To: Design
Subject: Kick-off, poseable animal construction kit

A toy rental firm wants a kit from which a child builds animals, poses them by hand and rebuilds them. Its kits go to a new family every week or two. They are dropped, trodden on and washed each time, and the staff count every part back in. There must be nothing to charge. We plan 5,000 kits a year.

What it must do:
- One kit builds a four-legged turtle and a sitting cat at the same time.
- The child handles no more than six kinds of part, so that counting and replacing stay quick.
- Limbs, head and tail turn all the way round and stay where they are left.
- An outer part comes off with a straight pull of less than 20 N, without tools.
- A figure picked up by any part of its trunk, and held any way up, stays whole and keeps its pose.
- Both figures stand on a 10 degree slope, facing any way.
- Every part can also be threaded on the firm's 3.5 mm laces.

Limits:
- Each figure is at most 250 mm across its furthest points, and the cat at most 160 mm high.
- The whole kit weighs at most 450 g.
- It is for children of 3 and over, under EN 71-1 and ASTM F963. It takes a 110 N press on any face and drops from 850 mm onto a hard floor, and nothing dangerous comes loose.
- It is dipped in 40 °C soapy water between hires. No water may stay sealed inside.

We are a small toy maker with our own assembly room, test bench and prototype workshop. Our regular suppliers cover woodturning, sewing, sheet metal, springs and fasteners, rubber and plastics moulding, electronics, metal casting, machining and printing.

**Design reasoning**

**What the figures ask of a joint**

The joint decides this toy. It must hold a figure in any attitude, turn freely, let go below 20 N and leave no small piece to lose. The standing turtle weighs about 0.25 kg, so its legs carry roughly 0.6 N each on average. A hard case is the cat held sideways by its base: about 0.12 kg hangs some 40 mm beyond the first joint, which is 1.2 N × 40 mm = 48 N mm of prising.

Elastic cord holds well, but every rebuild means restringing. Studs and sockets have two sexes, so half of all face pairs refuse each other, and the fit wears with each hire. Fixed magnets have the same fault, because like poles repel. A ball magnet that is free to turn swings its poles to any neighbour. Every magnet seat then attracts every other, and the twist has no preferred angle. I put one behind every mating face but an ear's and leave the faces plain.

**Half a hexagon as the body**

A cube gives a square turtle and right-angled limbs. Half a hexagon, with sides of 30, 30, 30 and 60 mm, does more: two blocks make a core and six more close round it as a shell, 120 mm across corners. Four more stack into the cat. A wedge with a 30 degree nose is the turtle's head and the bend in the cat's back. With a leg, an ear and a tail that is five kinds and 22 modules: 12 blocks, 2 wedges, 4 legs, 2 ears and 2 tails. A steel foot plate for the cat is the sixth kind.

The 30 mm side is bounded both ways. At 40 mm, with everything in proportion, the turtle grows from about 215 to 287 mm. At 25 mm a block is 21.7 mm high. Two opposite ball pockets, each reaching 9.2 mm in, then leave 3.3 mm between them for the lace tube. At 30 mm they leave 7.6 mm, and a 7 mm tube fits aslant, with shallow dimples where it passes two of the balls.

**Balls for the cat's hip**

Two 8 mm N52 balls, each under 0.8 mm of plastic, sit 9.6 mm apart. As dipoles of 0.31 A m² they pull with 6×10⁻⁷ × 0.31² / 0.0096⁴ = 6.8 N. The wedge and tail have room for 7 mm balls. A wedge's ball draws a block's with 5.6 N.

At the cat's hip, 5.6 N acts 11.2 mm from the edge of the flat, which gives 63 N mm against 48. With 6 mm balls on both sides the pull falls to about 3 N and the moment to 34 N mm, so the hip opens. A turtle's front leg, beside the heavy head, carries about 0.7 N. It has 6.8 N × 8 mm = 54 N mm against 0.7 N × 27.5 mm = 19.

Friction holds the pose. The weakest tail seat, on the wedge, gives 0.3 × 4.3 N × 7.7 mm = 10 N mm. A tail held out sideways twists it with about 0.5 N mm.

**An ear may not hold a magnet**

The ear, 26 mm across and 31 mm long, fits the standards' 31.7 mm small-parts cylinder, so a strong magnet is forbidden in it. An ear too wide for the cylinder would overhang the 26 mm thick block. It gets a 7 × 7 mm steel roller instead, which a block's ball draws with an estimated 1.7 N, about 25 times the ear's weight. Two ears do not stick to each other. All other modules must stand out of the cylinder. The leg does so by only about 3 mm, so first mouldings go through the gauge.

**A lace hole through a sealed magnet box**

Solid ABS blocks would weigh about 30.4 cm³ × 1.05 = 32 g each. Twelve of them and the 8 mm magnets come to 487 g, over the limit. The modules are therefore hollow, with 1.7 mm walls on blocks and wedges and 2 mm on most of each limb.

A hole through a hollow shell lets in water and opens a way to the magnets. Splitting each module through its bore would solve that but put a weld across the seats, which must lie flat. I split blocks, wedges and ears at the widest point of the rounded edge, 1.5 mm from the seat, and the leg where its cone meets its half ball. A separate tube crosses the inside and is glued at both ends. The same liner shuts most of the magnet cages, so it does two jobs. The tail differs: it splits in the plane of its curve, its bore lies in that plane, and two cross walls seal the hollows.

The narrowest bore is 4.0 mm, in the block.

**Weight where the cat leans**

The wedge tips the cat's chest 30 degrees forward. I make the wedge's liner of zinc, which is not magnetic. Its 25 g lies at the wedge's back, against the lean. The cat's centre of mass is then an estimated 9 mm ahead of the base's middle and 58 mm up. A plastic liner of about 4 g would move it to roughly 12.5 mm, where the base's flat ends at 14.1.

On that flat alone the cat would still tip forward at atan((14.1 − 9) / 58) = 5 degrees, and at about 2 without its tail or at the worst turn of its hip. So it stands on a foot plate, a disc 60 mm across and 1 mm thick with a 4.8 mm lace hole. The plate is of stainless steel 1.4016, which is magnetic and bears washing. The ball in the underside of the base draws it with an estimated 6 N. That gives 6 N × 11.2 mm = 67 N mm against the 14 or so with which a cat without its tail leans off the plate on a 10 degree slope.

**Moulding 22 modules, 5,000 times**

Blocks alone need 60,000 shells a year, so all the plastic is injection moulded in ABS, which is tough, welds ultrasonically and takes glue. There are thirteen moulds and one die for the zinc. The tail uses the ear's lid.

- Block shell and lid lie aslant in their moulds, 29 degrees over, so that a side core square to the draw can form the bore's mouth.
- Wedge, ear and leg shells draw along their axes, with two side cores for the mouths.
- Liners have bores drafted from the middle outward, for two cores that meet there.
- The zinc liner draws along its bore, then is tumbled and painted.

The foot plate is blanked from sheet and its edges are rounded to 0.4 mm. Bought parts are 52 balls of 8 mm, 8 of 7 mm and 2 rollers. There are no cables.

**Closing a module with loose magnets in it**

Each open moulding sits in a steel-faced nest that keeps the balls from jumping together. Balls go into their cages, the liner is glued in, and the lid, the leg's cap or the ear's shell is welded on. The wedge's two flank balls ride in cups in its liner. Tail halves are welded first, then the lid with its ball. Ribs or unequal tabs let the wedge, leg and ear liners in one way only. A welded module is not repaired: the rental firm replaces that one module.

**Check against the brief**

- Both figures from one kit, at most six kinds: met, with six.
- Turn all round and stay: met by calculation. The turtle is lifted to turn its head or tail past the floor. With bare faces, the magnets centre a seat only to within an estimated 1 to 3 mm. The turtle's head is deeper than its feet, so it rides up 1.1 mm off the middle of its seat.
- Pull below 20 N: met. The most is a shell block, 6.8 + 2 × 6.8 × cos 60° = 13.6 N.
- Held any way up: missed for now. The cat's hip has a factor of about 1.3 against prising and an estimated 1.0 to 1.2 against twisting. The crown is no better. Held sideways by its top block with the foot plate still on, the cat hangs about 0.13 kg some 60 mm beyond that block's seat: 1.3 N × 60 mm = 78 N mm against 6.8 N × 11.5 mm = 78. Both seats need more pull or more grip before release; how much is still to be worked out, and the model has neither yet. The foot plate is no handle: held on its side by the plate alone, the cat comes off, as 1.4 N × 58 mm = 81 N mm exceeds 67.
- 10 degree slope: met by the turtle, whose nearest tipping line runs 79.5 mm × cos 60° = 40 mm from its middle, while its centre of mass lies roughly 8 mm off the middle and 14 mm up. The cat meets it only near the middle of its plate. Even without the tail, when its centre of mass is about 12 mm off the middle, the cat on its foot plate tips only at atan((30 − 12) / 59) = 17 degrees, whichever way the hip is turned. The plate doesn't centre itself, and at 10 degrees the base may sit only 7 mm off its middle, so the plate still needs a stop or a mark for the base.
- 3.5 mm lace: met, at 4.0 mm.
- Size: met, about 215 mm across and 138 mm high.
- Mass: met, 222 g of plastic, 50 of zinc, 22 of foot plate and 119 of magnets and rollers, 413 g in all.
- 110 N press: to be tested; I estimate 21 MPa in a block's side. Being trodden on isn't shown: an adult's foot brings several times that load, and the stress it causes in each module must be worked out.
- 850 mm drop: missed for now. Estimates of up to 59 MPa in the magnet cages, against about 60 for ABS at that speed, leave almost no margin. A ball that gets out can be swallowed, so before release the cages need more ribs, how many still to be worked out for falls repeated over many hires. Thicker ribs would leave sink marks in the seats, which must lie flat. More ribs take room beside the lace tube and some of the 37 g that the foot plate leaves in hand. The model does not yet have these extra ribs.
- EN 71-1 and ASTM F963: missed until the cages are sure to hold in a fall, then to be tested. The ear is a small part, so the kit can never go to under-threes.
- Washing: to be tested. The closed hollows are sealed, but the tail's bore runs through a small open chamber that must be shaken dry.
- 5,000 a year: moulding, casting and blanking can supply the pieces. Still to be timed in our assembly room is the closing of 22 × 5,000 = 110,000 modules, about 60 an hour over 1,800 working hours.

design.py (build123d, millimetres) builds the pieces and their assembly, and ends with product, the parts list, where each made piece names the folder of its shop programs. Its other words: bodies: what moves as one, the first standing still; joins: how the copies of a body hold; joints: a tree, each at 0 in the pose drawn; holds_by: the pair that keeps a setting, or hand, or load; loose: taken away before the rest moves; order: each copy with the way it comes from, and how far; show: about six seconds of the product at work; yearly: how many are made in a year; spec: the ratings, loads, sizes and flows of such a product; drives: what moves each axis.

FILE: design.py
"""A kit of magnetic modules, built up as a turtle and a cat.

Every module is a welded ABS shell with a sealed stringing bore through it and a ball magnet, free to turn,
behind each mating face; an ear has a steel keeper instead. A module's main face lies on z = 0, and z is
that face's joint axis.
"""
import functools
from math import cos, degrees, radians, sin, tan

from build123d import *


# ---- the kit
SIDE = 30.0                                   # edge of the hexagon that two blocks make
DEPTH = SIDE * sin(radians(60))               # a block's long face to its short face
THICK = 26.0
EDGE_R = 1.5
BORE = 4.8                                    # stringing bore
DRAFT = 0.6                                   # degrees; blocks and wedges have it outside only on the sides that never mate

# ---- shells and their welds
WALL = 1.7                                    # blocks, wedges and seats: 21 MPa under a thumb's 110 N
LIMB_WALL = 2.0                               # legs, ears and tails; a leg's thins to WALL at its root
RIB, INSIDE_R, ROOT_R = 1.0, 0.5, 0.4
PLAY, LEAD_IN = 0.15, 0.3                     # on each side, between the pieces of one module
BOND = 0.05                                   # glue line that fixes and seals each end of a liner
SPIGOT_H, SPIGOT_W = 1.5, 1.2                 # locates a lid
SPIGOT_LEAN, BLOCK_SPIGOT_LEAN = 3, 33        # degrees, its inner faces; the block's ends follow its draw
DIRECTOR_W, DIRECTOR_H, DIRECTOR_LEAN = 0.6, 0.3, 40  # energy director: melts into the other piece
OVERRUN = 1.0                                 # how far a feature runs on into its neighbour

# ---- magnets, their cages and the bore liners
BALL = 8.0                                    # N52, in blocks and legs: two balls 9.6 apart pull with 6.8 N
SMALL_BALL = 7.0                              # N52, in wedges and tails: 5.6 N on a block's ball, 4.3 N between wedge and tail
SKIN, FLAT_SKIN = 0.8, 1.0                    # plastic over the pole of a ball, and the flat floor of an ear's or tail's boss
BALL_PLAY = 0.4                               # lets a ball turn its poles to any neighbour
BOSS_WALL = 1.1
POCKET, SMALL_POCKET = BALL + BALL_PLAY, SMALL_BALL + BALL_PLAY
BALL_IN, SMALL_BALL_IN = SKIN + BALL / 2, SKIN + SMALL_BALL / 2  # face to the ball's centre
POCKET_IN, SMALL_POCKET_IN = SKIN + POCKET / 2, SKIN + SMALL_POCKET / 2
BOSS_D, SMALL_BOSS_D = POCKET + 2 * BOSS_WALL, SMALL_POCKET + 2 * BOSS_WALL
SMALL_CAGE_H = SKIN + SMALL_POCKET            # face to what stops a small ball
CHEEK_PITCH = POCKET + 2 * PLAY + RIB         # the two ribs beside a ball
CAGE_LIP, CAGE_L, BOSS_H = 2.0, 12.0, 11.0    # how far they reach past its centre, their length, and a saddle's
CAGE_R = 3.0                                  # inside, between a cheek and the back wall
TUBE_OD, TUBE_WAIST = 7.0, 4.2
BLADE_T, SLOT_LEAD = 1.6, 5                   # a liner's blade, and the flare of its slots in degrees
TAB_W, TAB_LENGTHS = 1.6, (1.6, 4.1)          # its two unequal tabs: turned round, a liner stands 2.5 proud

# ---- block: half a hexagon, bored from a sharp corner to the far blunt one
BLOCK = (2 * SIDE, DEPTH, 60)                 # length of the main face, height, flank angle
BLOCK_FACES = (-60, 0, 60)                    # normals of the three small faces, from z
BORE_MOUTH = (-24, -8.8, 0)                   # on the long face; set in from the corner to clear the weld
BLOCK_WAIST = 4.0                             # the bore's least diameter; that mouth widens from it to 4.3
LIP_R = 0.25                                  # blunts that mouth's feather edge
BORE_RISE, BORE_CROSS = 29, 21                # degrees off the long face, and off the flat sides
TUBE_FROM, TUBE_L, FIN_W = 10.0, 35.5, 5.6    # the liner, along the bore
SCARF = 20                                    # degrees: its ends slant, so that closing the lid shuts both glue lines
SKIRT_H, SKIRT_FLARE = 13.0, 1.0              # under the sleeves at its ends
DIRECTOR_OUT = 0.3                            # at the blunt flank, where the ball's groove narrows the shell's rim

# ---- wedge: two faces as long as a block's long face
NOSE = 30                                     # degrees
WEDGE_L = 2 * SIDE * cos(radians(NOSE / 2))
WEDGE = (4 * SIDE * sin(radians(NOSE / 2)), WEDGE_L, 90 - NOSE / 2)
WEDGE_SEAT = 33.0                             # sharp nose to the magnet of a long face
WEDGE_BORE_Y, WEDGE_BORE_Z = 4.0, 19.0
# Its liner is die-cast in zinc, which is not magnetic; its weight at the wedge's back offsets the lean that a wedge gives a figure.
YOKE_W, YOKE_TOP, STEM_T = 21.0, 12.0, 1.6    # the yoke over the back's magnet, and the stem from it to the tube
DIVIDER_T = 1.4                               # between the cups of the two flank magnets
CAST_DRAFT, CORE_DRAFT, CAST_R = 1, 2, 0.8    # degrees outside and inside; corner radius
WEDGE_KEY_X, WEDGE_KEY_Y = 10.3, 9.0          # a rib on each flank lets the liner in one way only

# ---- leg: a cone under a half ball, welded where they meet
LEG_ROOT, LEG_BALL, LEG_CONE, LEG_EDGE_R = 18.0, 28.0, 27.5, 1.0
LEG_STEP, STEP_DRAFT = (LEG_BALL - LIMB_WALL - PLAY) / 2, 0.02  # radius of the step joint, and what it tapers by
SKIRT_GAP = 0.1                               # stays open under the cap's rim, so that the weld land closes first
LEG_BORE_Z = 19.7
LEG_BORE_SLANT = 17                           # 23 degrees would cut the weld under the ball
LEG_REACH = (10.2, 11.4)                      # axis to the inside of the wall at the low and the high mouth
LEG_BLADE_TIP, LEG_BLADE_TOP = 4.0, 38.9

# ---- ear: an ogive
# It fits the 31.7 small-parts cylinder of EN 71-1 and ASTM F963, so it holds no magnet, and the kit is for 3 years and over.
# All other modules stand out of that cylinder.
KEEPER_D, KEEPER_L, KEEPER_R = 7.0, 7.0, 0.4  # DIN 5402 steel roller: a block's ball draws it with 1.7 N, 25 times an ear's weight
EAR_ROOT, EAR_L, EAR_TIP_R = 26.0, 31.5, 1.0
EAR_ARC = (EAR_L ** 2 + (EAR_ROOT / 2) ** 2) / EAR_ROOT
EAR_BORE_Z, EAR_BORE_SLANT = 13.0, 7
EAR_REACH = (9.5, 8.8)
EAR_BLADE_TIP, EAR_BLADE_TOP = 5.6, 24.5

# ---- tail: a horn that tapers along an arc, on the same lid as an ear; split in the plane of its curve
TAIL_ROOT, TAIL_TIP, TAIL_ARC, TAIL_SWEEP = EAR_ROOT, 5.5, 58.0, 64
TAIL_BORE_AT = 25.5                           # degrees along the arc
TAIL_STATIONS = 7
TAIL_HOLLOW, TAIL_WELD_TO = (1, 55), 61       # degrees along the arc
TAIL_PINS_AT = (14, 58)
BULKHEAD_T, BORE_WALL_PITCH = 1.2, 6.4        # the ball's stop and the two walls of the bore
SOCKET_D, SOCKET_BOSS, SOCKET_DEPTHS = 2.0, 4.0, (8.7, 2.0)
PIN_D, PIN_L, PIN_POST = 1.9, 1.6, 2.6

# ---- foot plate: a disc of magnetic stainless steel that widens the cat's stance
FOOT_D, FOOT_T, FOOT_EDGE_R = 60.0, 1.0, 0.4
FOOT_BORE_Y = 22.0                            # its lace hole, clear of the base block

# ---- the two figures
HEAD_BEARING, TAIL_BEARING = 330, 150         # degrees from +x
RING_BEARINGS = range(30, 360, 60)
LEG_TWISTS = {30: -28, 90: 0, 210: -156, 270: 0}  # bearing: how far that leg is turned on its seat
CAT_AT, CAT_BEARING = (87, 103, FOOT_T), -30
PULL_OFF = 30.0                               # beyond this a module is free of its neighbour's magnet

BASE = (Align.CENTER, Align.CENTER, Align.MIN)
FROM_LEFT, FROM_FOOT = (Align.MIN, Align.CENTER), (Align.CENTER, Align.MIN)
FLIP = Rot(180, 0, 0)
SEAM = Plane.XY.offset(EDGE_R)                # lid to shell, where the rounded edge ends
FLOOR = Plane.XY.offset(WALL)                 # the inside of a main face
OVER_SPIGOT = Plane.XY.offset(EDGE_R + SPIGOT_H + PLAY)


# ------------------------------------------------------------------ faces and bores
def block_face(angle, under=0.0):
    """The middle of one of a block's small faces, or a point under it; z is the outward normal."""
    return Rot(0, angle, 0) * Pos(0, 0, DEPTH - under)


def wedge_face(side, under=0.0):
    """The seat on one of a wedge's long faces, or a point under it; z is the outward normal."""
    return Pos(0, 0, WEDGE_L) * Rot(0, side * WEDGE[2], 0) * Pos(side * WEDGE_SEAT, 0, -under)


def tail_station(angle):
    """The tail's cross-section so many degrees along its arc."""
    return Plane(Pos(TAIL_ARC, 0, EDGE_R) * Rot(0, angle, 0) * Pos(-TAIL_ARC, 0, 0))


def tail_radius(angle):
    return (TAIL_ROOT + (TAIL_TIP - TAIL_ROOT) * angle / TAIL_SWEEP) / 2


def cross_bore(z, slant, y=0.0):
    """A bore across a module: z along the bore, dipping toward +x."""
    return Plane((0, y, z), x_dir=(0, 1, 0), z_dir=(cos(radians(slant)), 0, -sin(radians(slant))))


def cross_mouths(bore, reach):
    """Where the two mouths of a cross bore start, inside the wall."""
    slope = bore.z_dir.Z / bore.z_dir.X
    # Square to the module for their side cores
    return [Plane(bore.origin + Vector(way * (r - LIMB_WALL - OVERRUN), 0, way * r * slope), z_dir=(way, 0, 0))
            for way, r in zip((1, -1), reach)]


DRAW = Rot(0, -BORE_RISE, 0)  # a block's moulds open square to its bore, and its ribs and bosses lean that way
BLOCK_BORE = Plane(Pos(BORE_MOUTH) * DRAW * Rot(0, 0, BORE_CROSS) * Rot(90, 90, 0))  # z along the bore, y along the draw
SHARP_MOUTH = BLOCK_BORE.offset(TUBE_FROM + 2 * OVERRUN).reverse()
BLUNT_MOUTH = BLOCK_BORE.offset(TUBE_FROM + TUBE_L - 2 * OVERRUN)
LINER_MIDDLE = BLOCK_BORE.offset(TUBE_FROM + TUBE_L / 2)
LINER_HALVES = [LINER_MIDDLE, LINER_MIDDLE.reverse()]
LINER_ENDS = [Plane(half.location * Pos(0, 0, TUBE_L / 2) * Rot(-SCARF, 0, 0)) for half in LINER_HALVES]  # blunt, sharp; z outward
WEDGE_BORE = cross_bore(WEDGE_BORE_Z, 0, WEDGE_BORE_Y)
WEDGE_MOUTHS = cross_mouths(WEDGE_BORE, [(WEDGE_L - WEDGE_BORE_Z) * tan(radians(NOSE / 2))] * 2)
LEG_BORE = cross_bore(LEG_BORE_Z, LEG_BORE_SLANT)
LEG_MOUTHS = cross_mouths(LEG_BORE, LEG_REACH)
EAR_BORE = cross_bore(EAR_BORE_Z, EAR_BORE_SLANT)
EAR_MOUTHS = cross_mouths(EAR_BORE, EAR_REACH)
TAIL_BORE = Plane(tail_station(TAIL_BORE_AT).location * Rot(0, 90, 0))
TAIL_PINS = [Plane(tail_station(angle).origin, z_dir=(0, -1, 0)) for angle in TAIL_PINS_AT]


# ------------------------------------------------------------------ features that modules share
@functools.cache
def prism(shape, inset=0.0):
    """A block or wedge with rounded edges; with an inset, the room inside it, open at the main face."""
    length, height, flank = shape
    slope = tan(radians(flank))
    half, top = length / 2 - inset / sin(radians(flank)), height - inset
    crown = [(half - top / slope, top), (top / slope - half, top)] if half * slope > top + EDGE_R else [(0, half * slope)]
    with BuildPart() as body:
        with BuildSketch(Plane.XZ):
            Polygon((-half, 0), (half, 0), *crown, align=None)
        extrude(amount=THICK, both=True)
        with BuildSketch(Plane.YZ):
            Trapezoid(THICK - 2 * inset, 2 * SIDE, 90 - DRAFT, align=(Align.CENTER, Align.MIN))
        extrude(amount=length, both=True, mode=Mode.INTERSECT)
        if inset:
            fillet(body.edges().filter_by(lambda edge: edge.center().Z > PLAY), INSIDE_R)
        else:
            fillet(body.edges(), EDGE_R)
    return body.part


@functools.cache
def prism_lid(shape, end_lean=SPIGOT_LEAN, director_out=0.0):
    """The main face of a block or wedge, with the spigot that enters the shell and the energy director round it."""
    with BuildPart() as spigot:
        add(prism(shape, WALL + PLAY))
        split(bisect_by=SEAM)
        split(bisect_by=SEAM.offset(SPIGOT_H), keep=Keep.BOTTOM)
        top = spigot.faces().sort_by(Axis.Z)[-1]
        size = top.bounding_box().size
        chamfer(top.edges(), LEAD_IN)
        with BuildPart(mode=Mode.SUBTRACT) as window:
            for down in (-OVERRUN, EDGE_R + SPIGOT_H - WALL):
                with BuildSketch(SEAM.offset(SPIGOT_H - down)):
                    Rectangle(size.X - 2 * (SPIGOT_W + down * tan(radians(end_lean))), size.Y - 2 * (SPIGOT_W + down * tan(radians(SPIGOT_LEAN))))
            loft(ruled=True)
            fillet(window.edges().filter_by(lambda edge: edge.center().Z < EDGE_R + SPIGOT_H), ROOT_R)
    with BuildPart() as lid:
        add(prism(shape))
        split(bisect_by=SEAM, keep=Keep.BOTTOM)
        size = lid.part.bounding_box().size
        with BuildSketch(SEAM), Locations((director_out / 2, 0)):
            for inset, mode in (((WALL - DIRECTOR_W) / 2, Mode.ADD), ((WALL + DIRECTOR_W) / 2, Mode.SUBTRACT)):
                RectangleRounded(size.X + director_out - 2 * inset, size.Y - 2 * inset, EDGE_R - inset, mode=mode)
        extrude(amount=DIRECTOR_H, taper=DIRECTOR_LEAN)
        add(spigot.part)
    return lid.part


def director(x, y, height):
    """The section of an energy director that stands on (x, y)."""
    return (x - DIRECTOR_W / 2, y), (x + DIRECTOR_W / 2, y), (x, y + height)


@functools.cache
def pocket(ball=BALL):
    """A round-bottomed, drafted hole for a ball: centred on the ball, open toward +z."""
    r = (ball + BALL_PLAY) / 2
    with BuildPart() as hole:
        with BuildSketch(Plane.XZ):
            with BuildLine():
                RadiusArc((r, 0), (0, -r), r)
                Polyline((0, -r), (0, DEPTH), (r + DEPTH * tan(radians(DRAFT)), DEPTH), (r, 0))
            make_face()
        revolve(axis=Axis.Z)
    return hole.part


@functools.cache
def dimple():
    """The room that a block's ball takes out of a wall."""
    with BuildPart() as room:
        Sphere(POCKET / 2, rotation=(90, 0, 0))
    return room.part


@functools.cache
def channel():
    """Two cheeks and a cradle round a ball at the origin, tied by a back wall. Against the ball's knock in a fall,
    a buttress leads from each cheek to the block's side wall.
    The mating face lies toward +x; the ribs start a lip before the ball and run along +z into the wall."""
    outer, inner = CHEEK_PITCH + RIB, CHEEK_PITCH - RIB
    with BuildPart() as ribs:
        with BuildSketch(Plane.XY.offset(-CAGE_LIP)) as section:
            with Locations((-outer / 2, 0)):
                Rectangle(CAGE_L, outer, align=FROM_LEFT)
            fillet(section.vertices().group_by(Axis.X)[0], CAGE_R + RIB)
            Rectangle(RIB, THICK)
            fillet(section.vertices(Select.LAST).filter_by_position(Axis.Y, -outer / 2 - PLAY, outer / 2 + PLAY), INSIDE_R)
            with BuildSketch(mode=Mode.SUBTRACT) as hollows:
                with Locations((-inner / 2, 0)), GridLocations(0, CHEEK_PITCH / 2, 1, 2):
                    Rectangle(CAGE_L, CHEEK_PITCH / 2 - RIB, align=FROM_LEFT)
                back = hollows.vertices().group_by(Axis.X)[0].sort_by(Axis.Y)
                fillet([back[0], back[-1]], CAGE_R)
                fillet(hollows.vertices().group_by(Axis.X)[0].sort_by(Axis.Y)[1:3], INSIDE_R)
        extrude(amount=DEPTH, taper=-DRAFT)
    return ribs.part


def boss_sizes(ball):
    """The radius of the boss round a ball behind a main face, and the height of what stops the ball."""
    return (ball + BALL_PLAY) / 2 + BOSS_WALL, SKIN + ball + BALL_PLAY


@functools.cache
def seat_boss(ball, tabs=()):
    """The boss of a ball behind a main face, with a slot for each tab of a liner."""
    r, stop = boss_sizes(ball)
    with BuildPart() as boss:
        with BuildSketch(Plane.XY.offset(stop - PLAY)):
            Circle(r)
        extrude(amount=SKIN + PLAY - stop, taper=-DRAFT)
        with BuildSketch(FLOOR):
            Circle(r + OVERRUN)
        extrude(amount=SKIN - WALL)
        fillet(boss.edges().filter_by_position(Axis.Z, WALL - PLAY, WALL + PLAY).sort_by(SortBy.LENGTH)[0], ROOT_R)
        for side, length in zip((-1, 1), tabs):
            with BuildSketch(Plane.XY.offset(stop - length)), Locations((0, side * r)):
                Rectangle(BLADE_T + 2 * PLAY, 4 * BOSS_WALL)
            extrude(amount=length, taper=-SLOT_LEAD, mode=Mode.SUBTRACT)
    return boss.part


def mouth(start, diameter=BORE - PLAY, draft=DRAFT):
    """A hole that is drafted for its core, such as one end of a stringing bore: from that plane outward."""
    with BuildPart() as hole:
        with BuildSketch(start):
            Circle(diameter / 2)
        extrude(amount=2 * SIDE, taper=-draft)
    return hole.part


def limb_liner(bore, room, tip, top, ball):
    """A tube along a leg's or ear's bore, its ends fitted to the room, on a blade that shuts the boss below."""
    r, stop = boss_sizes(ball)
    foot, inner = stop + BLADE_T / 2 * abs(bore.z_dir.Z / bore.z_dir.X), r - BOSS_WALL + PLAY
    left, right = ([(side * inner, foot), (side * inner, foot - length), (side * (inner + TAB_W), foot - length),
                    (side * (inner + TAB_W), bore.origin.Z + TUBE_OD / 2), (side * tip / 2, top)] for side, length in zip((-1, 1), TAB_LENGTHS))
    across = bore.z_dir * (BLADE_T / bore.z_dir.X)
    with BuildPart() as liner:
        with BuildSketch(bore):
            Circle(TUBE_OD / 2)
        extrude(amount=SIDE / 2, both=True, taper=DRAFT)
        add(room, mode=Mode.INTERSECT)
        with BuildSketch(Plane(-across / 2, x_dir=(0, 1, 0), z_dir=(1, 0, 0))):
            Polygon(*right, *reversed(left), align=None)
        extrude(amount=across.length, dir=bore.z_dir)
        add([mouth(start, TUBE_WAIST) for start in (bore, bore.reverse())], mode=Mode.SUBTRACT)
    return liner.part


# ------------------------------------------------------------------ block
LONG_FACE = FLIP
SHARP_FLANK, SHORT_FACE, BLUNT_FLANK = (block_face(angle) for angle in BLOCK_FACES)  # flanks, by the mouth that is nearest


def in_draw(face):
    """At the pocket behind one of a block's faces, with z along the draw."""
    return Pos((face * Pos(0, 0, -POCKET_IN)).position) * DRAW


def sleeve(liner_end):
    """The block's bore beyond one end of its liner, whose y points to the wall that carries it:
    round toward the inside of the block, skirted down to that wall so that it draws."""
    r = TUBE_OD / 2
    start = Plane(liner_end.location * Rot(SCARF, 0, 0) * Pos(0, 0, -r * tan(radians(SCARF))))
    with BuildPart() as end:
        with BuildSketch(start.offset(-OVERRUN)):
            with BuildLine():
                ThreePointArc((-r, 0), (0, -r), (r, 0))
                Polyline((r, 0), (r + SKIRT_FLARE, SKIRT_H), (-r - SKIRT_FLARE, SKIRT_H), (-r, 0))
            make_face()
        extrude(amount=DEPTH)
        split(bisect_by=Plane(start.location * Pos(0, r, 0) * Rot(-DRAFT, 0, 0)))
        split(bisect_by=liner_end.offset(BOND))
    return end.part


def saddle(face, way):
    """The boss of the ball behind a face, in the shell (way = 1) or on the lid (-1), cored down to the wall; three of them clasp the liner."""
    with BuildPart() as boss:
        with BuildSketch(Plane(in_draw(face)).offset(-way * BOSS_H)):
            Circle(BOSS_D / 2)
        extrude(amount=way * 2 * BOSS_H, taper=-DRAFT)
        add(mouth(Plane(Plane(in_draw(face)).offset(way * BOSS_H).origin, z_dir=BLOCK_BORE.y_dir * -way), POCKET - PLAY), mode=Mode.SUBTRACT)
        split(bisect_by=Plane(BORE_MOUTH, z_dir=BLOCK_BORE.y_dir * way).offset(RIB))
        with Locations(BLOCK_BORE):
            Cylinder(TUBE_OD / 2 + PLAY, 2 * SIDE, align=BASE, mode=Mode.SUBTRACT)
    return boss.part


def make_block_shell():
    with BuildPart() as room:
        add(prism(BLOCK, WALL))
        add([saddle(SHARP_FLANK, 1), saddle(SHORT_FACE, 1)], mode=Mode.SUBTRACT)
        add(sleeve(LINER_ENDS[0]), mode=Mode.SUBTRACT)
        with BuildSketch(Plane(in_draw(BLUNT_FLANK)).offset(POCKET / 2 + PLAY)):  # stop over the lid's cage
            with Locations((-RIB, 0)):
                Rectangle(CAGE_L, RIB, align=FROM_LEFT)
        extrude(amount=DEPTH, taper=-DRAFT, mode=Mode.SUBTRACT)
    with BuildPart() as shell:
        add(prism(BLOCK))
        split(bisect_by=SEAM)
        add(room.part, mode=Mode.SUBTRACT)
        with Locations(in_draw(SHARP_FLANK), in_draw(SHORT_FACE)):
            add(dimple(), mode=Mode.SUBTRACT)
        with Locations(in_draw(BLUNT_FLANK) * FLIP):
            add(pocket(), mode=Mode.SUBTRACT)
        add(mouth(BLUNT_MOUTH), mode=Mode.SUBTRACT)
    return shell.part


def make_block_lid():
    with BuildPart() as inside:
        with Locations(in_draw(BLUNT_FLANK) * FLIP):
            add(channel())
        with Locations(in_draw(BLUNT_FLANK)):
            add(pocket(), mode=Mode.SUBTRACT)
        add(sleeve(LINER_ENDS[1]))
        add(saddle(LONG_FACE, -1))
        add(prism(BLOCK, WALL + PLAY), mode=Mode.INTERSECT)
        split(bisect_by=SEAM)
        lip = Plane(in_draw(BLUNT_FLANK)).offset(CAGE_LIP)
        rim = inside.edges().filter_by(lambda edge: lip.contains(edge.center())).sort_by(Axis.Y)
        chamfer([rim[0], rim[-1]], LEAD_IN)  # leads the two buttresses into the shell
    with BuildPart() as lid:
        add(prism_lid(BLOCK, BLOCK_SPIGOT_LEAN, DIRECTOR_OUT))
        add(inside.part)
        with Locations(in_draw(LONG_FACE)):
            add(dimple(), mode=Mode.SUBTRACT)
        add(mouth(SHARP_MOUTH, BLOCK_WAIST), mode=Mode.SUBTRACT)
        fillet(lid.edges(Select.LAST).filter_by(GeomType.ELLIPSE).group_by(Axis.Z)[0], LIP_R)
    return lid.part


def make_block_liner():
    with BuildPart() as liner:
        with BuildSketch(LINER_MIDDLE):
            Circle(TUBE_OD / 2)
        extrude(amount=TUBE_L, both=True)
        for end in LINER_ENDS:
            split(bisect_by=end, keep=Keep.BOTTOM)
        for face in (SHARP_FLANK, SHORT_FACE):  # a fin into each of the shell's saddles stops its ball
            ball = BLOCK_BORE.to_local_coords(in_draw(face).position)
            root = BLOCK_BORE.from_local_coords((ball.X, 0, ball.Z))
            with BuildSketch(Plane(root, x_dir=BLOCK_BORE.x_dir, z_dir=BLOCK_BORE.y_dir)):
                Rectangle(FIN_W, BLADE_T)
            extrude(amount=ball.Y - POCKET / 2, taper=DRAFT)
        with Locations(in_draw(SHORT_FACE), in_draw(LONG_FACE)):  # the tube itself stops the long face's ball
            add(dimple(), mode=Mode.SUBTRACT)
        add([mouth(start, BLOCK_WAIST) for start in LINER_HALVES], mode=Mode.SUBTRACT)
    return liner.part


# ------------------------------------------------------------------ wedge
def make_wedge_shell():
    with BuildPart() as room:
        add(prism(WEDGE, WALL))
        with BuildSketch(OVER_SPIGOT), Locations([(side * (WEDGE_KEY_X + CAGE_L / 2), WEDGE_KEY_Y) for side in (-1, 1)]):
            Rectangle(CAGE_L, RIB)
        extrude(amount=DEPTH, taper=-DRAFT, mode=Mode.SUBTRACT)
    with BuildPart() as shell:
        add(prism(WEDGE))
        split(bisect_by=SEAM)
        add(room.part, mode=Mode.SUBTRACT)
        with Locations([Pos(wedge_face(side, SMALL_POCKET_IN).position) * FLIP for side in (-1, 1)]):
            add(pocket(SMALL_BALL), mode=Mode.SUBTRACT)
        add([mouth(start) for start in WEDGE_MOUTHS], mode=Mode.SUBTRACT)
    return shell.part


def make_wedge_lid():
    with BuildPart() as lid:
        add(prism_lid(WEDGE))
        add(seat_boss(SMALL_BALL))
        with Locations((0, 0, SMALL_POCKET_IN)):
            add(pocket(SMALL_BALL), mode=Mode.SUBTRACT)
    return lid.part


def make_wedge_liner():
    """The bore's tube, with a yoke that shuts the lid's boss, and a cup on each side for a flank magnet.
    The two balls draw each other onto the divider, and so stay in their cups while the liner goes into the shell."""
    cups, foot = wedge_face(1, SMALL_BALL_IN).position.Z, OVER_SPIGOT.origin.Z
    with BuildPart() as liner:
        with BuildSketch(Plane.YZ) as section:
            with Locations((0, foot)):
                Rectangle(YOKE_W, YOKE_TOP - foot, align=FROM_FOOT)
            Rectangle(SMALL_BOSS_D + 4 * PLAY, SMALL_CAGE_H, align=FROM_FOOT, mode=Mode.SUBTRACT)
            with Locations((WEDGE_BORE_Y, YOKE_TOP)):
                Rectangle(STEM_T, WEDGE_BORE_Z - YOKE_TOP, align=FROM_FOOT)
            with Locations((WEDGE_BORE_Y, WEDGE_BORE_Z)):
                Circle(TUBE_OD / 2 + PLAY)
            with Locations((0, cups)):
                Circle(SMALL_BOSS_D / 2)
            fillet(section.vertices().filter_by(lambda corner: len([e for e in section.edges() if e.distance_to(corner) < 1e-4]) == 2), CAST_R)
        extrude(amount=SIDE / 2, both=True, taper=CAST_DRAFT)
        add(prism(WEDGE, WALL + BOND), mode=Mode.INTERSECT)
        for side in (-1, 1):
            with Locations((side * (WEDGE_KEY_X - 2 * PLAY + CAGE_L / 2), WEDGE_KEY_Y, 0)):  # clears the shell's key
                Box(CAGE_L, 4 * RIB, YOKE_TOP + OVERRUN, align=BASE, mode=Mode.SUBTRACT)
            add(mouth(Plane((side * DIVIDER_T / 2, 0, cups), z_dir=(side, 0, 0)), SMALL_POCKET - PLAY, CORE_DRAFT), mode=Mode.SUBTRACT)
            fillet(liner.edges(Select.LAST).filter_by(GeomType.CIRCLE).sort_by(SortBy.LENGTH)[-1], CAST_R)
        add([mouth(start, TUBE_WAIST, CORE_DRAFT) for start in (WEDGE_BORE, WEDGE_BORE.reverse())], mode=Mode.SUBTRACT)
    return liner.part


# ------------------------------------------------------------------ leg
@functools.cache
def leg_room(play=0.0):
    flare = (LEG_BALL - LEG_ROOT) / 2 / LEG_CONE
    r, top = LEG_BALL / 2 - LIMB_WALL - play, LEG_CONE + SPIGOT_H
    with BuildPart() as room:
        with BuildSketch(Plane.XZ) as half:
            Polygon((0, WALL), (LEG_ROOT / 2 + flare * WALL - WALL - play, WALL), (r, LEG_CONE), (r + STEP_DRAFT, top), (0, top), align=None)
            fillet(half.vertices().group_by(Axis.Y)[0].sort_by(Axis.X)[-1], INSIDE_R)
        revolve(axis=Axis.Z)
    return room.part


def make_leg_shank():
    top = LEG_CONE + SPIGOT_H
    with BuildPart() as shank:
        with BuildSketch(Plane.XZ) as half:
            Polygon((0, 0), (LEG_ROOT / 2, 0), (LEG_BALL / 2, LEG_CONE), (LEG_STEP, LEG_CONE), (LEG_STEP - STEP_DRAFT, top), (0, top), align=None)
            fillet(half.vertices().group_by(Axis.Y)[0].sort_by(Axis.X)[-1], LEG_EDGE_R)
        revolve(axis=Axis.Z)
        add(leg_room(), mode=Mode.SUBTRACT)
        add(seat_boss(BALL, TAB_LENGTHS))
        with Locations((0, 0, POCKET_IN)):
            add(pocket(), mode=Mode.SUBTRACT)
        add([mouth(start) for start in LEG_MOUTHS], mode=Mode.SUBTRACT)
    return shank.part


def make_leg_cap():
    """Its ledge is welded to the top of the shank's spigot; the play round the spigot traps the flash."""
    inner, skirt = LEG_BALL / 2 - LIMB_WALL, LEG_STEP + PLAY
    with BuildPart() as cap:
        with BuildSketch(Plane.XZ) as half:
            Circle(LEG_BALL / 2)
            Circle(inner, mode=Mode.SUBTRACT)
            with Locations((0, SKIRT_GAP)):
                Rectangle(LEG_BALL, LEG_BALL, align=Align.MIN, mode=Mode.INTERSECT)
            Polygon((0, 0), (skirt, 0), (skirt - STEP_DRAFT, SPIGOT_H), (0, SPIGOT_H), align=None, mode=Mode.SUBTRACT)
            chamfer(half.vertices().group_by(Axis.Y)[0].sort_by(Axis.X)[0], LEAD_IN)
            Polygon(*director((inner + LEG_STEP) / 2, SPIGOT_H, -DIRECTOR_H)[::-1], align=None)
        revolve(axis=Axis.Z)
    return cap.part


def make_leg_liner():
    return limb_liner(LEG_BORE, leg_room(BOND), LEG_BLADE_TIP, LEG_BLADE_TOP, BALL)


# ------------------------------------------------------------------ ear
@functools.cache
def ogive(inset=0.0):
    """The ear; with an inset, the room inside it."""
    centre = EAR_ROOT / 2 - EAR_ARC
    with BuildPart() as body:
        with BuildSketch(Plane.XZ) as outline:
            with Locations((centre, 0)):
                Circle(EAR_ARC - inset)
            with Locations((-centre, 0)):
                Circle(EAR_ARC - inset, mode=Mode.INTERSECT)
            fillet(outline.vertices().sort_by(Axis.Y)[-1], EAR_TIP_R)
            Rectangle(EAR_ROOT, 2 * EAR_L, align=Align.MIN, mode=Mode.INTERSECT)
            if not inset:
                fillet(outline.vertices().sort_by(Axis.X)[-1], EDGE_R)
        revolve(axis=Axis.Z)
    return body.part


def make_ear_shell():
    with BuildPart() as room:
        add(ogive(LIMB_WALL))
        with BuildSketch():  # key that clocks the lid
            with Locations((0, EAR_ROOT / 2 - LIMB_WALL)):
                Rectangle(RIB, 2 * RIB)
        extrude(amount=EAR_L / 2, taper=-DRAFT, mode=Mode.SUBTRACT)
    with BuildPart() as shell:
        add(ogive())
        split(bisect_by=SEAM)
        add(room.part, mode=Mode.SUBTRACT)
        add([mouth(start) for start in EAR_MOUTHS], mode=Mode.SUBTRACT)
    return shell.part


def make_ear_lid():
    """The seat of an ear or a tail. The flat floor of its boss takes the ear's keeper or the tail's ball."""
    r = EAR_ROOT / 2 - LIMB_WALL - PLAY
    with BuildPart() as spigot:
        with BuildSketch(Plane.XZ) as section:
            with Locations((r, EDGE_R)):
                Trapezoid(SPIGOT_W + PLAY, SPIGOT_H, 90 - SPIGOT_LEAN, align=(Align.MAX, Align.MIN))
            Rectangle(r - SPIGOT_W / 2, WALL, align=Align.MIN)
            chamfer(section.vertices().group_by(Axis.Y)[-1].sort_by(Axis.X)[-1], LEAD_IN)
        revolve(axis=Axis.Z)
        with BuildSketch(SEAM):  # notch for the shell's key
            with Locations((0, r)):
                Rectangle(RIB + 2 * PLAY, 4 * SPIGOT_W)
        extrude(amount=2 * SPIGOT_H, taper=-SLOT_LEAD, mode=Mode.SUBTRACT)
    with BuildPart() as lid:
        add(ogive())
        split(bisect_by=SEAM, keep=Keep.BOTTOM)
        add(spigot.part)
        with BuildSketch(Plane.XZ):
            Polygon(*director((EAR_ROOT - LIMB_WALL) / 2, EDGE_R, DIRECTOR_H), align=None)
        revolve(axis=Axis.Z)
        add(seat_boss(SMALL_BALL, TAB_LENGTHS))
        add(mouth(Plane.XY.offset(FLAT_SKIN), SMALL_POCKET), mode=Mode.SUBTRACT)
        fillet(lid.edges(Select.LAST).sort_by(Axis.Z)[0], ROOT_R)
    return lid.part


def make_ear_liner():
    return limb_liner(EAR_BORE, ogive(LIMB_WALL + BOND), EAR_BLADE_TIP, EAR_BLADE_TOP, SMALL_BALL)


def make_ear_keeper():
    with BuildPart() as roller:
        Cylinder(KEEPER_D / 2, KEEPER_L)
        fillet(roller.edges().filter_by(GeomType.CIRCLE), KEEPER_R)
    return roller.part


# ------------------------------------------------------------------ tail
def along_tail(start, end):
    return [start + (end - start) * n / (TAIL_STATIONS - 1) for n in range(TAIL_STATIONS)]


@functools.cache
def horn(inset=0.0):
    """The tail above its lid; with an inset, the room inside it."""
    start, end = TAIL_HOLLOW if inset else (0, TAIL_SWEEP)
    with BuildPart() as body:
        for angle in along_tail(start, end):
            with BuildSketch(tail_station(angle)):
                Circle(tail_radius(angle) - inset)
        loft()
        fillet(body.faces().filter_by(GeomType.PLANE).sort_by(SortBy.AREA)[0].edges(), tail_radius(end) - inset - PLAY)
    return body.part


def tail_bore():
    with BuildPart() as hole:
        with BuildSketch(TAIL_BORE):
            Circle(BORE / 2)
        extrude(amount=2 * SIDE, both=True)
    return hole.part


def tail_half(boss_d):
    """The half toward +y, with the socket for the lid, the ball's stop, the two walls of its bore, and a boss for the pin near the root."""
    with BuildPart() as room:
        add(horn(LIMB_WALL))
        Cylinder(TAIL_ROOT / 2 - LIMB_WALL, OVER_SPIGOT.origin.Z, align=BASE)
        with BuildSketch(Plane((0, 0, FLAT_SKIN + SMALL_POCKET + BULKHEAD_T / 2), x_dir=(1, 0, 0), z_dir=(0, 1, 0))):
            Rectangle(TAIL_ROOT, BULKHEAD_T)
        with BuildSketch(Plane(TAIL_BORE.origin, x_dir=TAIL_BORE.z_dir, z_dir=(0, 1, 0))):
            with GridLocations(0, BORE_WALL_PITCH, 1, 2):
                Rectangle(TAIL_ROOT, BULKHEAD_T)
        with BuildSketch(TAIL_PINS[0].reverse()):
            Circle(boss_d / 2)
        extrude(amount=TAIL_ROOT / 2, taper=-DRAFT, mode=Mode.SUBTRACT)
    with BuildPart() as half:
        add(horn())
        add(room.part, mode=Mode.SUBTRACT)
        add(tail_bore(), mode=Mode.SUBTRACT)
        split(bisect_by=Plane.ZX)
    return half.part


def make_tail_left():
    with BuildPart() as directors:
        for side in (-1, 1):
            for angle in along_tail(0, TAIL_WELD_TO):
                with BuildSketch(tail_station(angle)):
                    Polygon(*director(side * (tail_radius(angle) - LIMB_WALL / 2), 0, -DIRECTOR_H), align=None)
            loft()
        # Across both walls of the bore and the tip, so that the weld shuts each hollow all round.
        for angle, along in ((TAIL_BORE_AT, -BORE_WALL_PITCH / 2), (TAIL_BORE_AT, BORE_WALL_PITCH / 2), (TAIL_WELD_TO, -DIRECTOR_W)):
            with BuildSketch(Plane(tail_station(angle).location * Rot(0, -90, 0))):
                Polygon(*director(along, 0, -DIRECTOR_H), align=None)
            extrude(amount=tail_radius(angle + degrees(along / TAIL_ARC)) - LIMB_WALL / 2, both=True)
        add(tail_bore(), mode=Mode.SUBTRACT)
    with BuildPart() as half:
        add(tail_half(PIN_POST))
        with Locations(TAIL_PINS):
            Cylinder(PIN_D / 2, PIN_L, align=BASE)
        chamfer(half.edges().group_by(Axis.Y)[0], LEAD_IN)
        add(directors.part)
    return half.part


def make_tail_right():
    with BuildPart() as half:
        mirror(tail_half(SOCKET_BOSS), about=Plane.XZ)
        for place, depth in zip(TAIL_PINS, SOCKET_DEPTHS):
            with BuildSketch(place):
                Circle(SOCKET_D / 2)
            extrude(amount=depth, taper=DRAFT, mode=Mode.SUBTRACT)
    return half.part


def make_tail_lid():
    return make_ear_lid()


# ------------------------------------------------------------------ foot plate and magnets
def make_foot_plate():
    with BuildPart() as plate:
        Cylinder(FOOT_D / 2, FOOT_T, align=BASE)
        with Locations((0, FOOT_BORE_Y, 0)):
            Cylinder(BORE / 2, FOOT_T, align=BASE, mode=Mode.SUBTRACT)
        fillet(plate.edges().filter_by(GeomType.CIRCLE), FOOT_EDGE_R)
    return plate.part


def make_ball_magnet():
    with BuildPart() as ball:
        Sphere(BALL / 2)
    return ball.part


def make_small_magnet():
    with BuildPart() as ball:
        Sphere(SMALL_BALL / 2)
    return ball.part


# ------------------------------------------------------------------ the two figures
def radial(bearing, out=0.0):
    """So far out from the middle of the turtle, which stands on its four feet: z outward, y down."""
    return Pos(0, 0, LEG_BALL / 2) * Rot(0, 0, bearing - 90) * Rot(-90, 0, 0) * Pos(0, 0, out)


RIM = 2 * DEPTH
WEDGE_HALF = WEDGE[0] / 2 - EDGE_R / tan(radians(WEDGE[2] / 2)) + EDGE_R
HEAD_RISE = WEDGE_HALF - LEG_BALL / 2         # the head's back is deeper than the feet: it rides up off the middle of its seat
# On its foot plate the cat stands on a slope of 10 degrees, also without its tail and at any turn of its hip; on its bare base it would tip at 5.
CAT = Pos(CAT_AT) * Rot(0, 0, CAT_BEARING)
FEET = [CAT * Pos(0, 0, -FOOT_T)]
CAT_BASE = CAT * Pos(0, 0, DEPTH) * FLIP
CAT_FOLD = CAT * Pos(-WEDGE_SEAT, 0, DEPTH)   # the sharp nose of the cat's wedge
CAT_HIP = CAT_FOLD * Rot(0, -NOSE / 2, 0) * Pos(WEDGE_L, 0, 0) * Rot(0, -90, 0)
CAT_CHEST = CAT_FOLD * Rot(0, -NOSE, 0) * Pos(WEDGE_SEAT, 0, 0) * Rot(0, 0, 180)
CAT_SKULL = CAT_CHEST * Pos(0, 0, 2 * DEPTH)

HUB = [radial(HEAD_BEARING), radial(TAIL_BEARING)]
RING = [radial(bearing, RIM) * Rot(0, 180, 0) for bearing in RING_BEARINGS]
BLOCKS = [*HUB, *RING, CAT_BASE, CAT_CHEST, CAT_SKULL * FLIP, CAT_SKULL]
WEDGES = [radial(HEAD_BEARING, RIM) * Pos(0, -HEAD_RISE, 0) * Rot(0, 0, 90), CAT_HIP]
LEGS = [radial(bearing, RIM) * Rot(0, 0, twist) for bearing, twist in LEG_TWISTS.items()]
EARS = [CAT_SKULL * flank * Rot(0, 0, 180) for flank in (BLUNT_FLANK, SHARP_FLANK)]
TAILS = [radial(TAIL_BEARING, RIM), CAT_HIP * FLIP]

# Each kind of module: where its copies lie, its pieces (the welded pair first), and its magnets or keeper.
MAIN_BALL = Pos(0, 0, BALL_IN)
KINDS = {
    "Block": (BLOCKS, ["shell", "lid", "liner"], [MAIN_BALL, *[block_face(angle, BALL_IN) for angle in BLOCK_FACES]]),
    "Wedge": (WEDGES, ["shell", "lid", "liner"], [Pos(0, 0, SMALL_BALL_IN), *[wedge_face(side, SMALL_BALL_IN) for side in (-1, 1)]]),
    "Leg": (LEGS, ["shank", "cap", "liner"], [MAIN_BALL]),
    "Ear": (EARS, ["lid", "shell", "liner"], [Pos(0, 0, FLAT_SKIN + KEEPER_L / 2)]),
    "Tail": (TAILS, ["left", "right", "lid"], [Pos(0, 0, FLAT_SKIN + SMALL_BALL / 2)]),
}
MAGNETS = {
    name: [((kind, n), place * ball) for kind in kinds for n, place in enumerate(KINDS[kind][0], 1) for ball in KINDS[kind][2]]
    for name, kinds in (("Ball magnet", ["Block", "Leg"]), ("Small magnet", ["Wedge", "Tail"]), ("Ear keeper", ["Ear"]))
}

if __name__ == "__main__":
    block_shell, block_lid, block_liner = make_block_shell(), make_block_lid(), make_block_liner()
    wedge_shell, wedge_lid, wedge_liner = make_wedge_shell(), make_wedge_lid(), make_wedge_liner()
    leg_shank, leg_cap, leg_liner = make_leg_shank(), make_leg_cap(), make_leg_liner()
    ear_shell, ear_lid, ear_liner = make_ear_shell(), make_ear_lid(), make_ear_liner()
    tail_left, tail_right, tail_lid = make_tail_left(), make_tail_right(), make_tail_lid()
    ball_magnet, small_magnet, ear_keeper = make_ball_magnet(), make_small_magnet(), make_ear_keeper()
    foot_plate = make_foot_plate()
    assembly = Compound(children=[
        *[place * block_shell for place in BLOCKS],  # Block shell
        *[place * block_lid for place in BLOCKS],  # Block lid
        *[place * block_liner for place in BLOCKS],  # Block liner
        *[place * wedge_shell for place in WEDGES],  # Wedge shell
        *[place * wedge_lid for place in WEDGES],  # Wedge lid
        *[place * wedge_liner for place in WEDGES],  # Wedge liner
        *[place * leg_shank for place in LEGS],  # Leg shank
        *[place * Pos(0, 0, LEG_CONE) * leg_cap for place in LEGS],  # Leg cap
        *[place * leg_liner for place in LEGS],  # Leg liner
        *[place * ear_shell for place in EARS],  # Ear shell
        *[place * ear_lid for place in EARS],  # Ear lid
        *[place * ear_liner for place in EARS],  # Ear liner
        *[place * tail_left for place in TAILS],  # Tail left
        *[place * tail_right for place in TAILS],  # Tail right
        *[place * tail_lid for place in TAILS],  # Tail lid
        *[place * ball_magnet for _, place in MAGNETS["Ball magnet"]],  # Ball magnet
        *[place * small_magnet for _, place in MAGNETS["Small magnet"]],  # Small magnet
        *[place * ear_keeper for _, place in MAGNETS["Ear keeper"]],  # Ear keeper
        *[place * foot_plate for place in FEET],  # Foot plate
    ])


# ------------------------------------------------------------------ product
MAGNET_COPIES = [(f"{name}-{i}", *copy) for name, copies in MAGNETS.items() for i, copy in enumerate(copies, 1)]


def point(place):
    return [round(v, 3) for v in place.position]


def way(place):
    """That place's z axis."""
    return [round(v, 6) for v in Plane(place).z_dir]


def mouldings(module):
    kind, n = module
    return [f"{kind} {piece}-{n}" for piece in KINDS[kind][1]]


def magnets(module):
    return [copy for copy, owner, _ in MAGNET_COPIES if owner == module]


def facing(seat):
    """The two magnets, or the magnet and the keeper, that draw the modules together at a seat."""
    return [copy for copy, _, ball in MAGNET_COPIES if (ball.position - seat.position).length < SKIN + BALL]


def joins(module):
    """Shells are welded ultrasonically. Each liner is glued wherever it meets the walls, with a gap-filling acrylic that seals the bore."""
    first, second, third = mouldings(module)
    if module[0] == "Tail":
        return [[first, second, "weld"], [third, first, "weld"], [third, second, "weld"]]
    walls = {"Block": [first, second], "Ear": [second]}.get(module[0], [first])
    return [[first, second, "weld"], *[[third, wall, "glue"] for wall in walls]]


def closing(module):
    """The steps that close a module for welding. Steel-faced nests and grippers keep each ball in its boss meanwhile."""
    kind, n = module
    place, balls = KINDS[kind][0][n - 1], magnets(module)
    first, second, third = mouldings(module)

    def put(copies, side=Pos()):
        return {"put": copies, "from": way(place * side), "travel": 2 * SIDE}

    def loaded(piece, side, *steps):
        return {"group": f"{piece} loaded", "steps": [{"put": [piece]}, *steps]}, put([f"@{piece} loaded"], side)

    if kind == "Block":
        return [{"put": [first]}, put(balls[1:3], DRAW * FLIP), put([third], DRAW * FLIP), *loaded(second, DRAW * FLIP, put([balls[0], balls[3]], DRAW))]
    if kind == "Wedge":
        cupped = [put([ball], Rot(0, side * 90, 0)) for ball, side in zip(balls[1:], (-1, 1))]
        return [{"put": [first]}, *loaded(third, FLIP, *cupped), *loaded(second, FLIP, put(balls[:1]))]
    if kind == "Tail":
        return [{"put": [first]}, put([second], Rot(90, 0, 0)), *loaded(third, FLIP, put(balls))]
    return [{"put": [first]}, put(balls), put([third]), put([second])]


# The cat's foot plate stands still, and the cat is lifted off it by its base block. The turtle stands beside it on its four feet, and is picked up by its hub.
CAT_ROOT, TURTLE_ROOT = ("Block", 9), ("Block", 1)

# Every other module sticks on its seat by magnets, and is pulled off along the seat's z.
# While the figures stand, every seat bears three times its load; in a figure lifted by any block, twice;
# the hip of a cat held on its side by its base is prised open at 1.25 times.
# The blocks of the turtle's shell lock each other against turning. Each sticks to three or four others;
# its row names one of them and one pair of magnets
SHELL = [
    ("rear hub block", "turtle", ("Block", 2), HUB[1], 4, None),
    *[(f"ring block {bearing}", "turtle" if cos(radians(bearing - HEAD_BEARING)) > 0 else "rear hub block", ("Block", n), radial(bearing, DEPTH), 6, None)
      for n, bearing in enumerate(RING_BEARINGS, 3)],
]
# The thirteen axes turn all round on their seats; only the floor is in the way of the turtle's head and tail.
# Seat friction holds 4 to 30 N mm; the greatest twisting load in a standing figure, a tail held out sideways, is 0.5 N mm.
AXES = [
    ("front left leg", "ring block 30", ("Leg", 1), LEGS[0], 15, 180),
    ("rear left leg", "ring block 90", ("Leg", 2), LEGS[1], 15, 180),
    ("rear right leg", "ring block 210", ("Leg", 3), LEGS[2], 15, -180),
    ("front right leg", "ring block 270", ("Leg", 4), LEGS[3], 15, -180),
    ("turtle head", "ring block 330", ("Wedge", 1), WEDGES[0], 15, 90),
    ("turtle tail", "ring block 150", ("Tail", 1), TAILS[0], 15, -90),
    ("cat hip", "cat base", ("Wedge", 2), CAT_BASE * FLIP, 6, 25),
    ("cat waist", "cat hip", ("Block", 10), CAT_CHEST, 6, -30),
    ("cat neck", "cat waist", ("Block", 11), CAT_CHEST * SHORT_FACE, 6, 70),
    ("cat tail", "cat hip", ("Tail", 2), TAILS[1], 10, 110),
    ("cat crown", "cat neck", ("Block", 12), CAT_SKULL, 6, 30),
    ("cat left ear", "cat crown", ("Ear", 1), EARS[0], 10, 180),
    ("cat right ear", "cat crown", ("Ear", 2), EARS[1], 10, -180),
]
MODULES = [(TURTLE_ROOT, HUB[0]), (CAT_ROOT, CAT), *[(module, seat) for _, _, module, seat, *_ in SHELL + AXES]]
PULLED = {f"{name}.slide": pull for name, *_, pull, _ in AXES}
OPENED = {name: pull for name, *_, pull, _ in SHELL}
TURNED = {f"{name}.turn": turn for name, *_, turn in AXES}
LIME = "#9cd600 plastic"
MAGNET_GRAMS = {"Ball magnet": 2.0, "Small magnet": 1.35, "Ear keeper": 2.1}
SHELL_GRAMS, ZINC_GRAMS, FOOT_GRAMS = 210, 25, 22  # the pieces' volumes give 222 of ABS, and 413 for the kit

# No supply, motor, board, sensor or cable: every axis is set by hand.
product = {
    "name": "Magnetic animal kit",
    "yearly": 5000,
    "pieces": {
        **{f"{kind} {piece}": {"folder": f"{kind.lower()}_{piece}", "material": "ABS", "finish": LIME}
           for kind, (_, pieces, _) in KINDS.items() for piece in pieces},
        "Wedge liner": {"folder": "wedge_liner", "material": "zinc", "finish": "#9cd600 paint"},
        "Tail lid": {"folder": "ear_lid", "material": "ABS", "finish": LIME},
        "Foot plate": {"folder": "foot_plate", "material": "stainless steel 1.4016", "finish": "steel"},
        **{name: {"bought": f"neodymium ball magnet {size:g} mm N52, nickel plated", "material": "NdFeB", "finish": "nickel", "grams": MAGNET_GRAMS[name]}
           for name, size in (("Ball magnet", BALL), ("Small magnet", SMALL_BALL))},
        "Ear keeper": {"bought": f"cylindrical roller DIN 5402 {KEEPER_D:g} x {KEEPER_L:g}", "material": "bearing steel 100Cr6", "finish": "steel",
                       "grams": MAGNET_GRAMS["Ear keeper"]},
    },
    "bodies": {
        "cat foot": ["Foot plate-1"],
        "cat base": mouldings(CAT_ROOT) + magnets(CAT_ROOT),
        "turtle": mouldings(TURTLE_ROOT) + magnets(TURTLE_ROOT),
        **{name: mouldings(module) + magnets(module) for name, _, module, *_ in SHELL + AXES},
    },
    "joins": [join for module, _ in MODULES for join in joins(module)],
    "joints": [
        {"name": "turtle", "type": "slide", "on": "cat foot", "moves": "turtle", "at": [0, 0, 0], "axis": [0, 0, 1], "range": [0, PULL_OFF], "loose": True},
        # The ball in the underside of the cat's base draws the steel plate
        {"name": "cat base", "type": "slide", "on": "cat foot", "moves": "cat base", "at": point(CAT), "axis": way(CAT),
         "range": [0, PULL_OFF], "loose": True, "holds_by": [*facing(CAT), "Foot plate-1"]},
        # The two ABS faces are the bearing and the brake; holds_by names the magnets that press them together
        *[{"name": name, "type": "turn-slide" if turn else "slide", "on": on, "moves": name, "at": point(seat), "axis": way(seat),
           "range": [0, PULL_OFF], "loose": True, "holds_by": facing(seat)}
          for name, on, _, seat, _, turn in SHELL + AXES],
    ],
    "drives": [],
    "order": [
        step for (kind, n), seat in MODULES
        for step in ({"group": f"{kind} {n}", "steps": closing((kind, n))}, {"put": [f"@{kind} {n}"], "from": way(seat), "travel": 2 * SIDE})
    ] + [{"put": ["Foot plate-1"], "from": way(CAT * FLIP), "travel": 2 * SIDE}],
    "show": [
        {"move": PULLED, "seconds": 0.7},
        {"move": TURNED, "seconds": 1.5},
        {"move": dict.fromkeys(PULLED, 0), "seconds": 0.7},
        {"move": PULLED | OPENED, "seconds": 1.0},
        {"move": dict.fromkeys(TURNED, 0), "seconds": 1.4},
        {"move": dict.fromkeys(PULLED | OPENED, 0), "seconds": 0.8},
    ],
    "spec": {"grams": round(SHELL_GRAMS + len(WEDGES) * ZINC_GRAMS + FOOT_GRAMS + sum(len(copies) * MAGNET_GRAMS[name] for name, copies in MAGNETS.items()))},
}
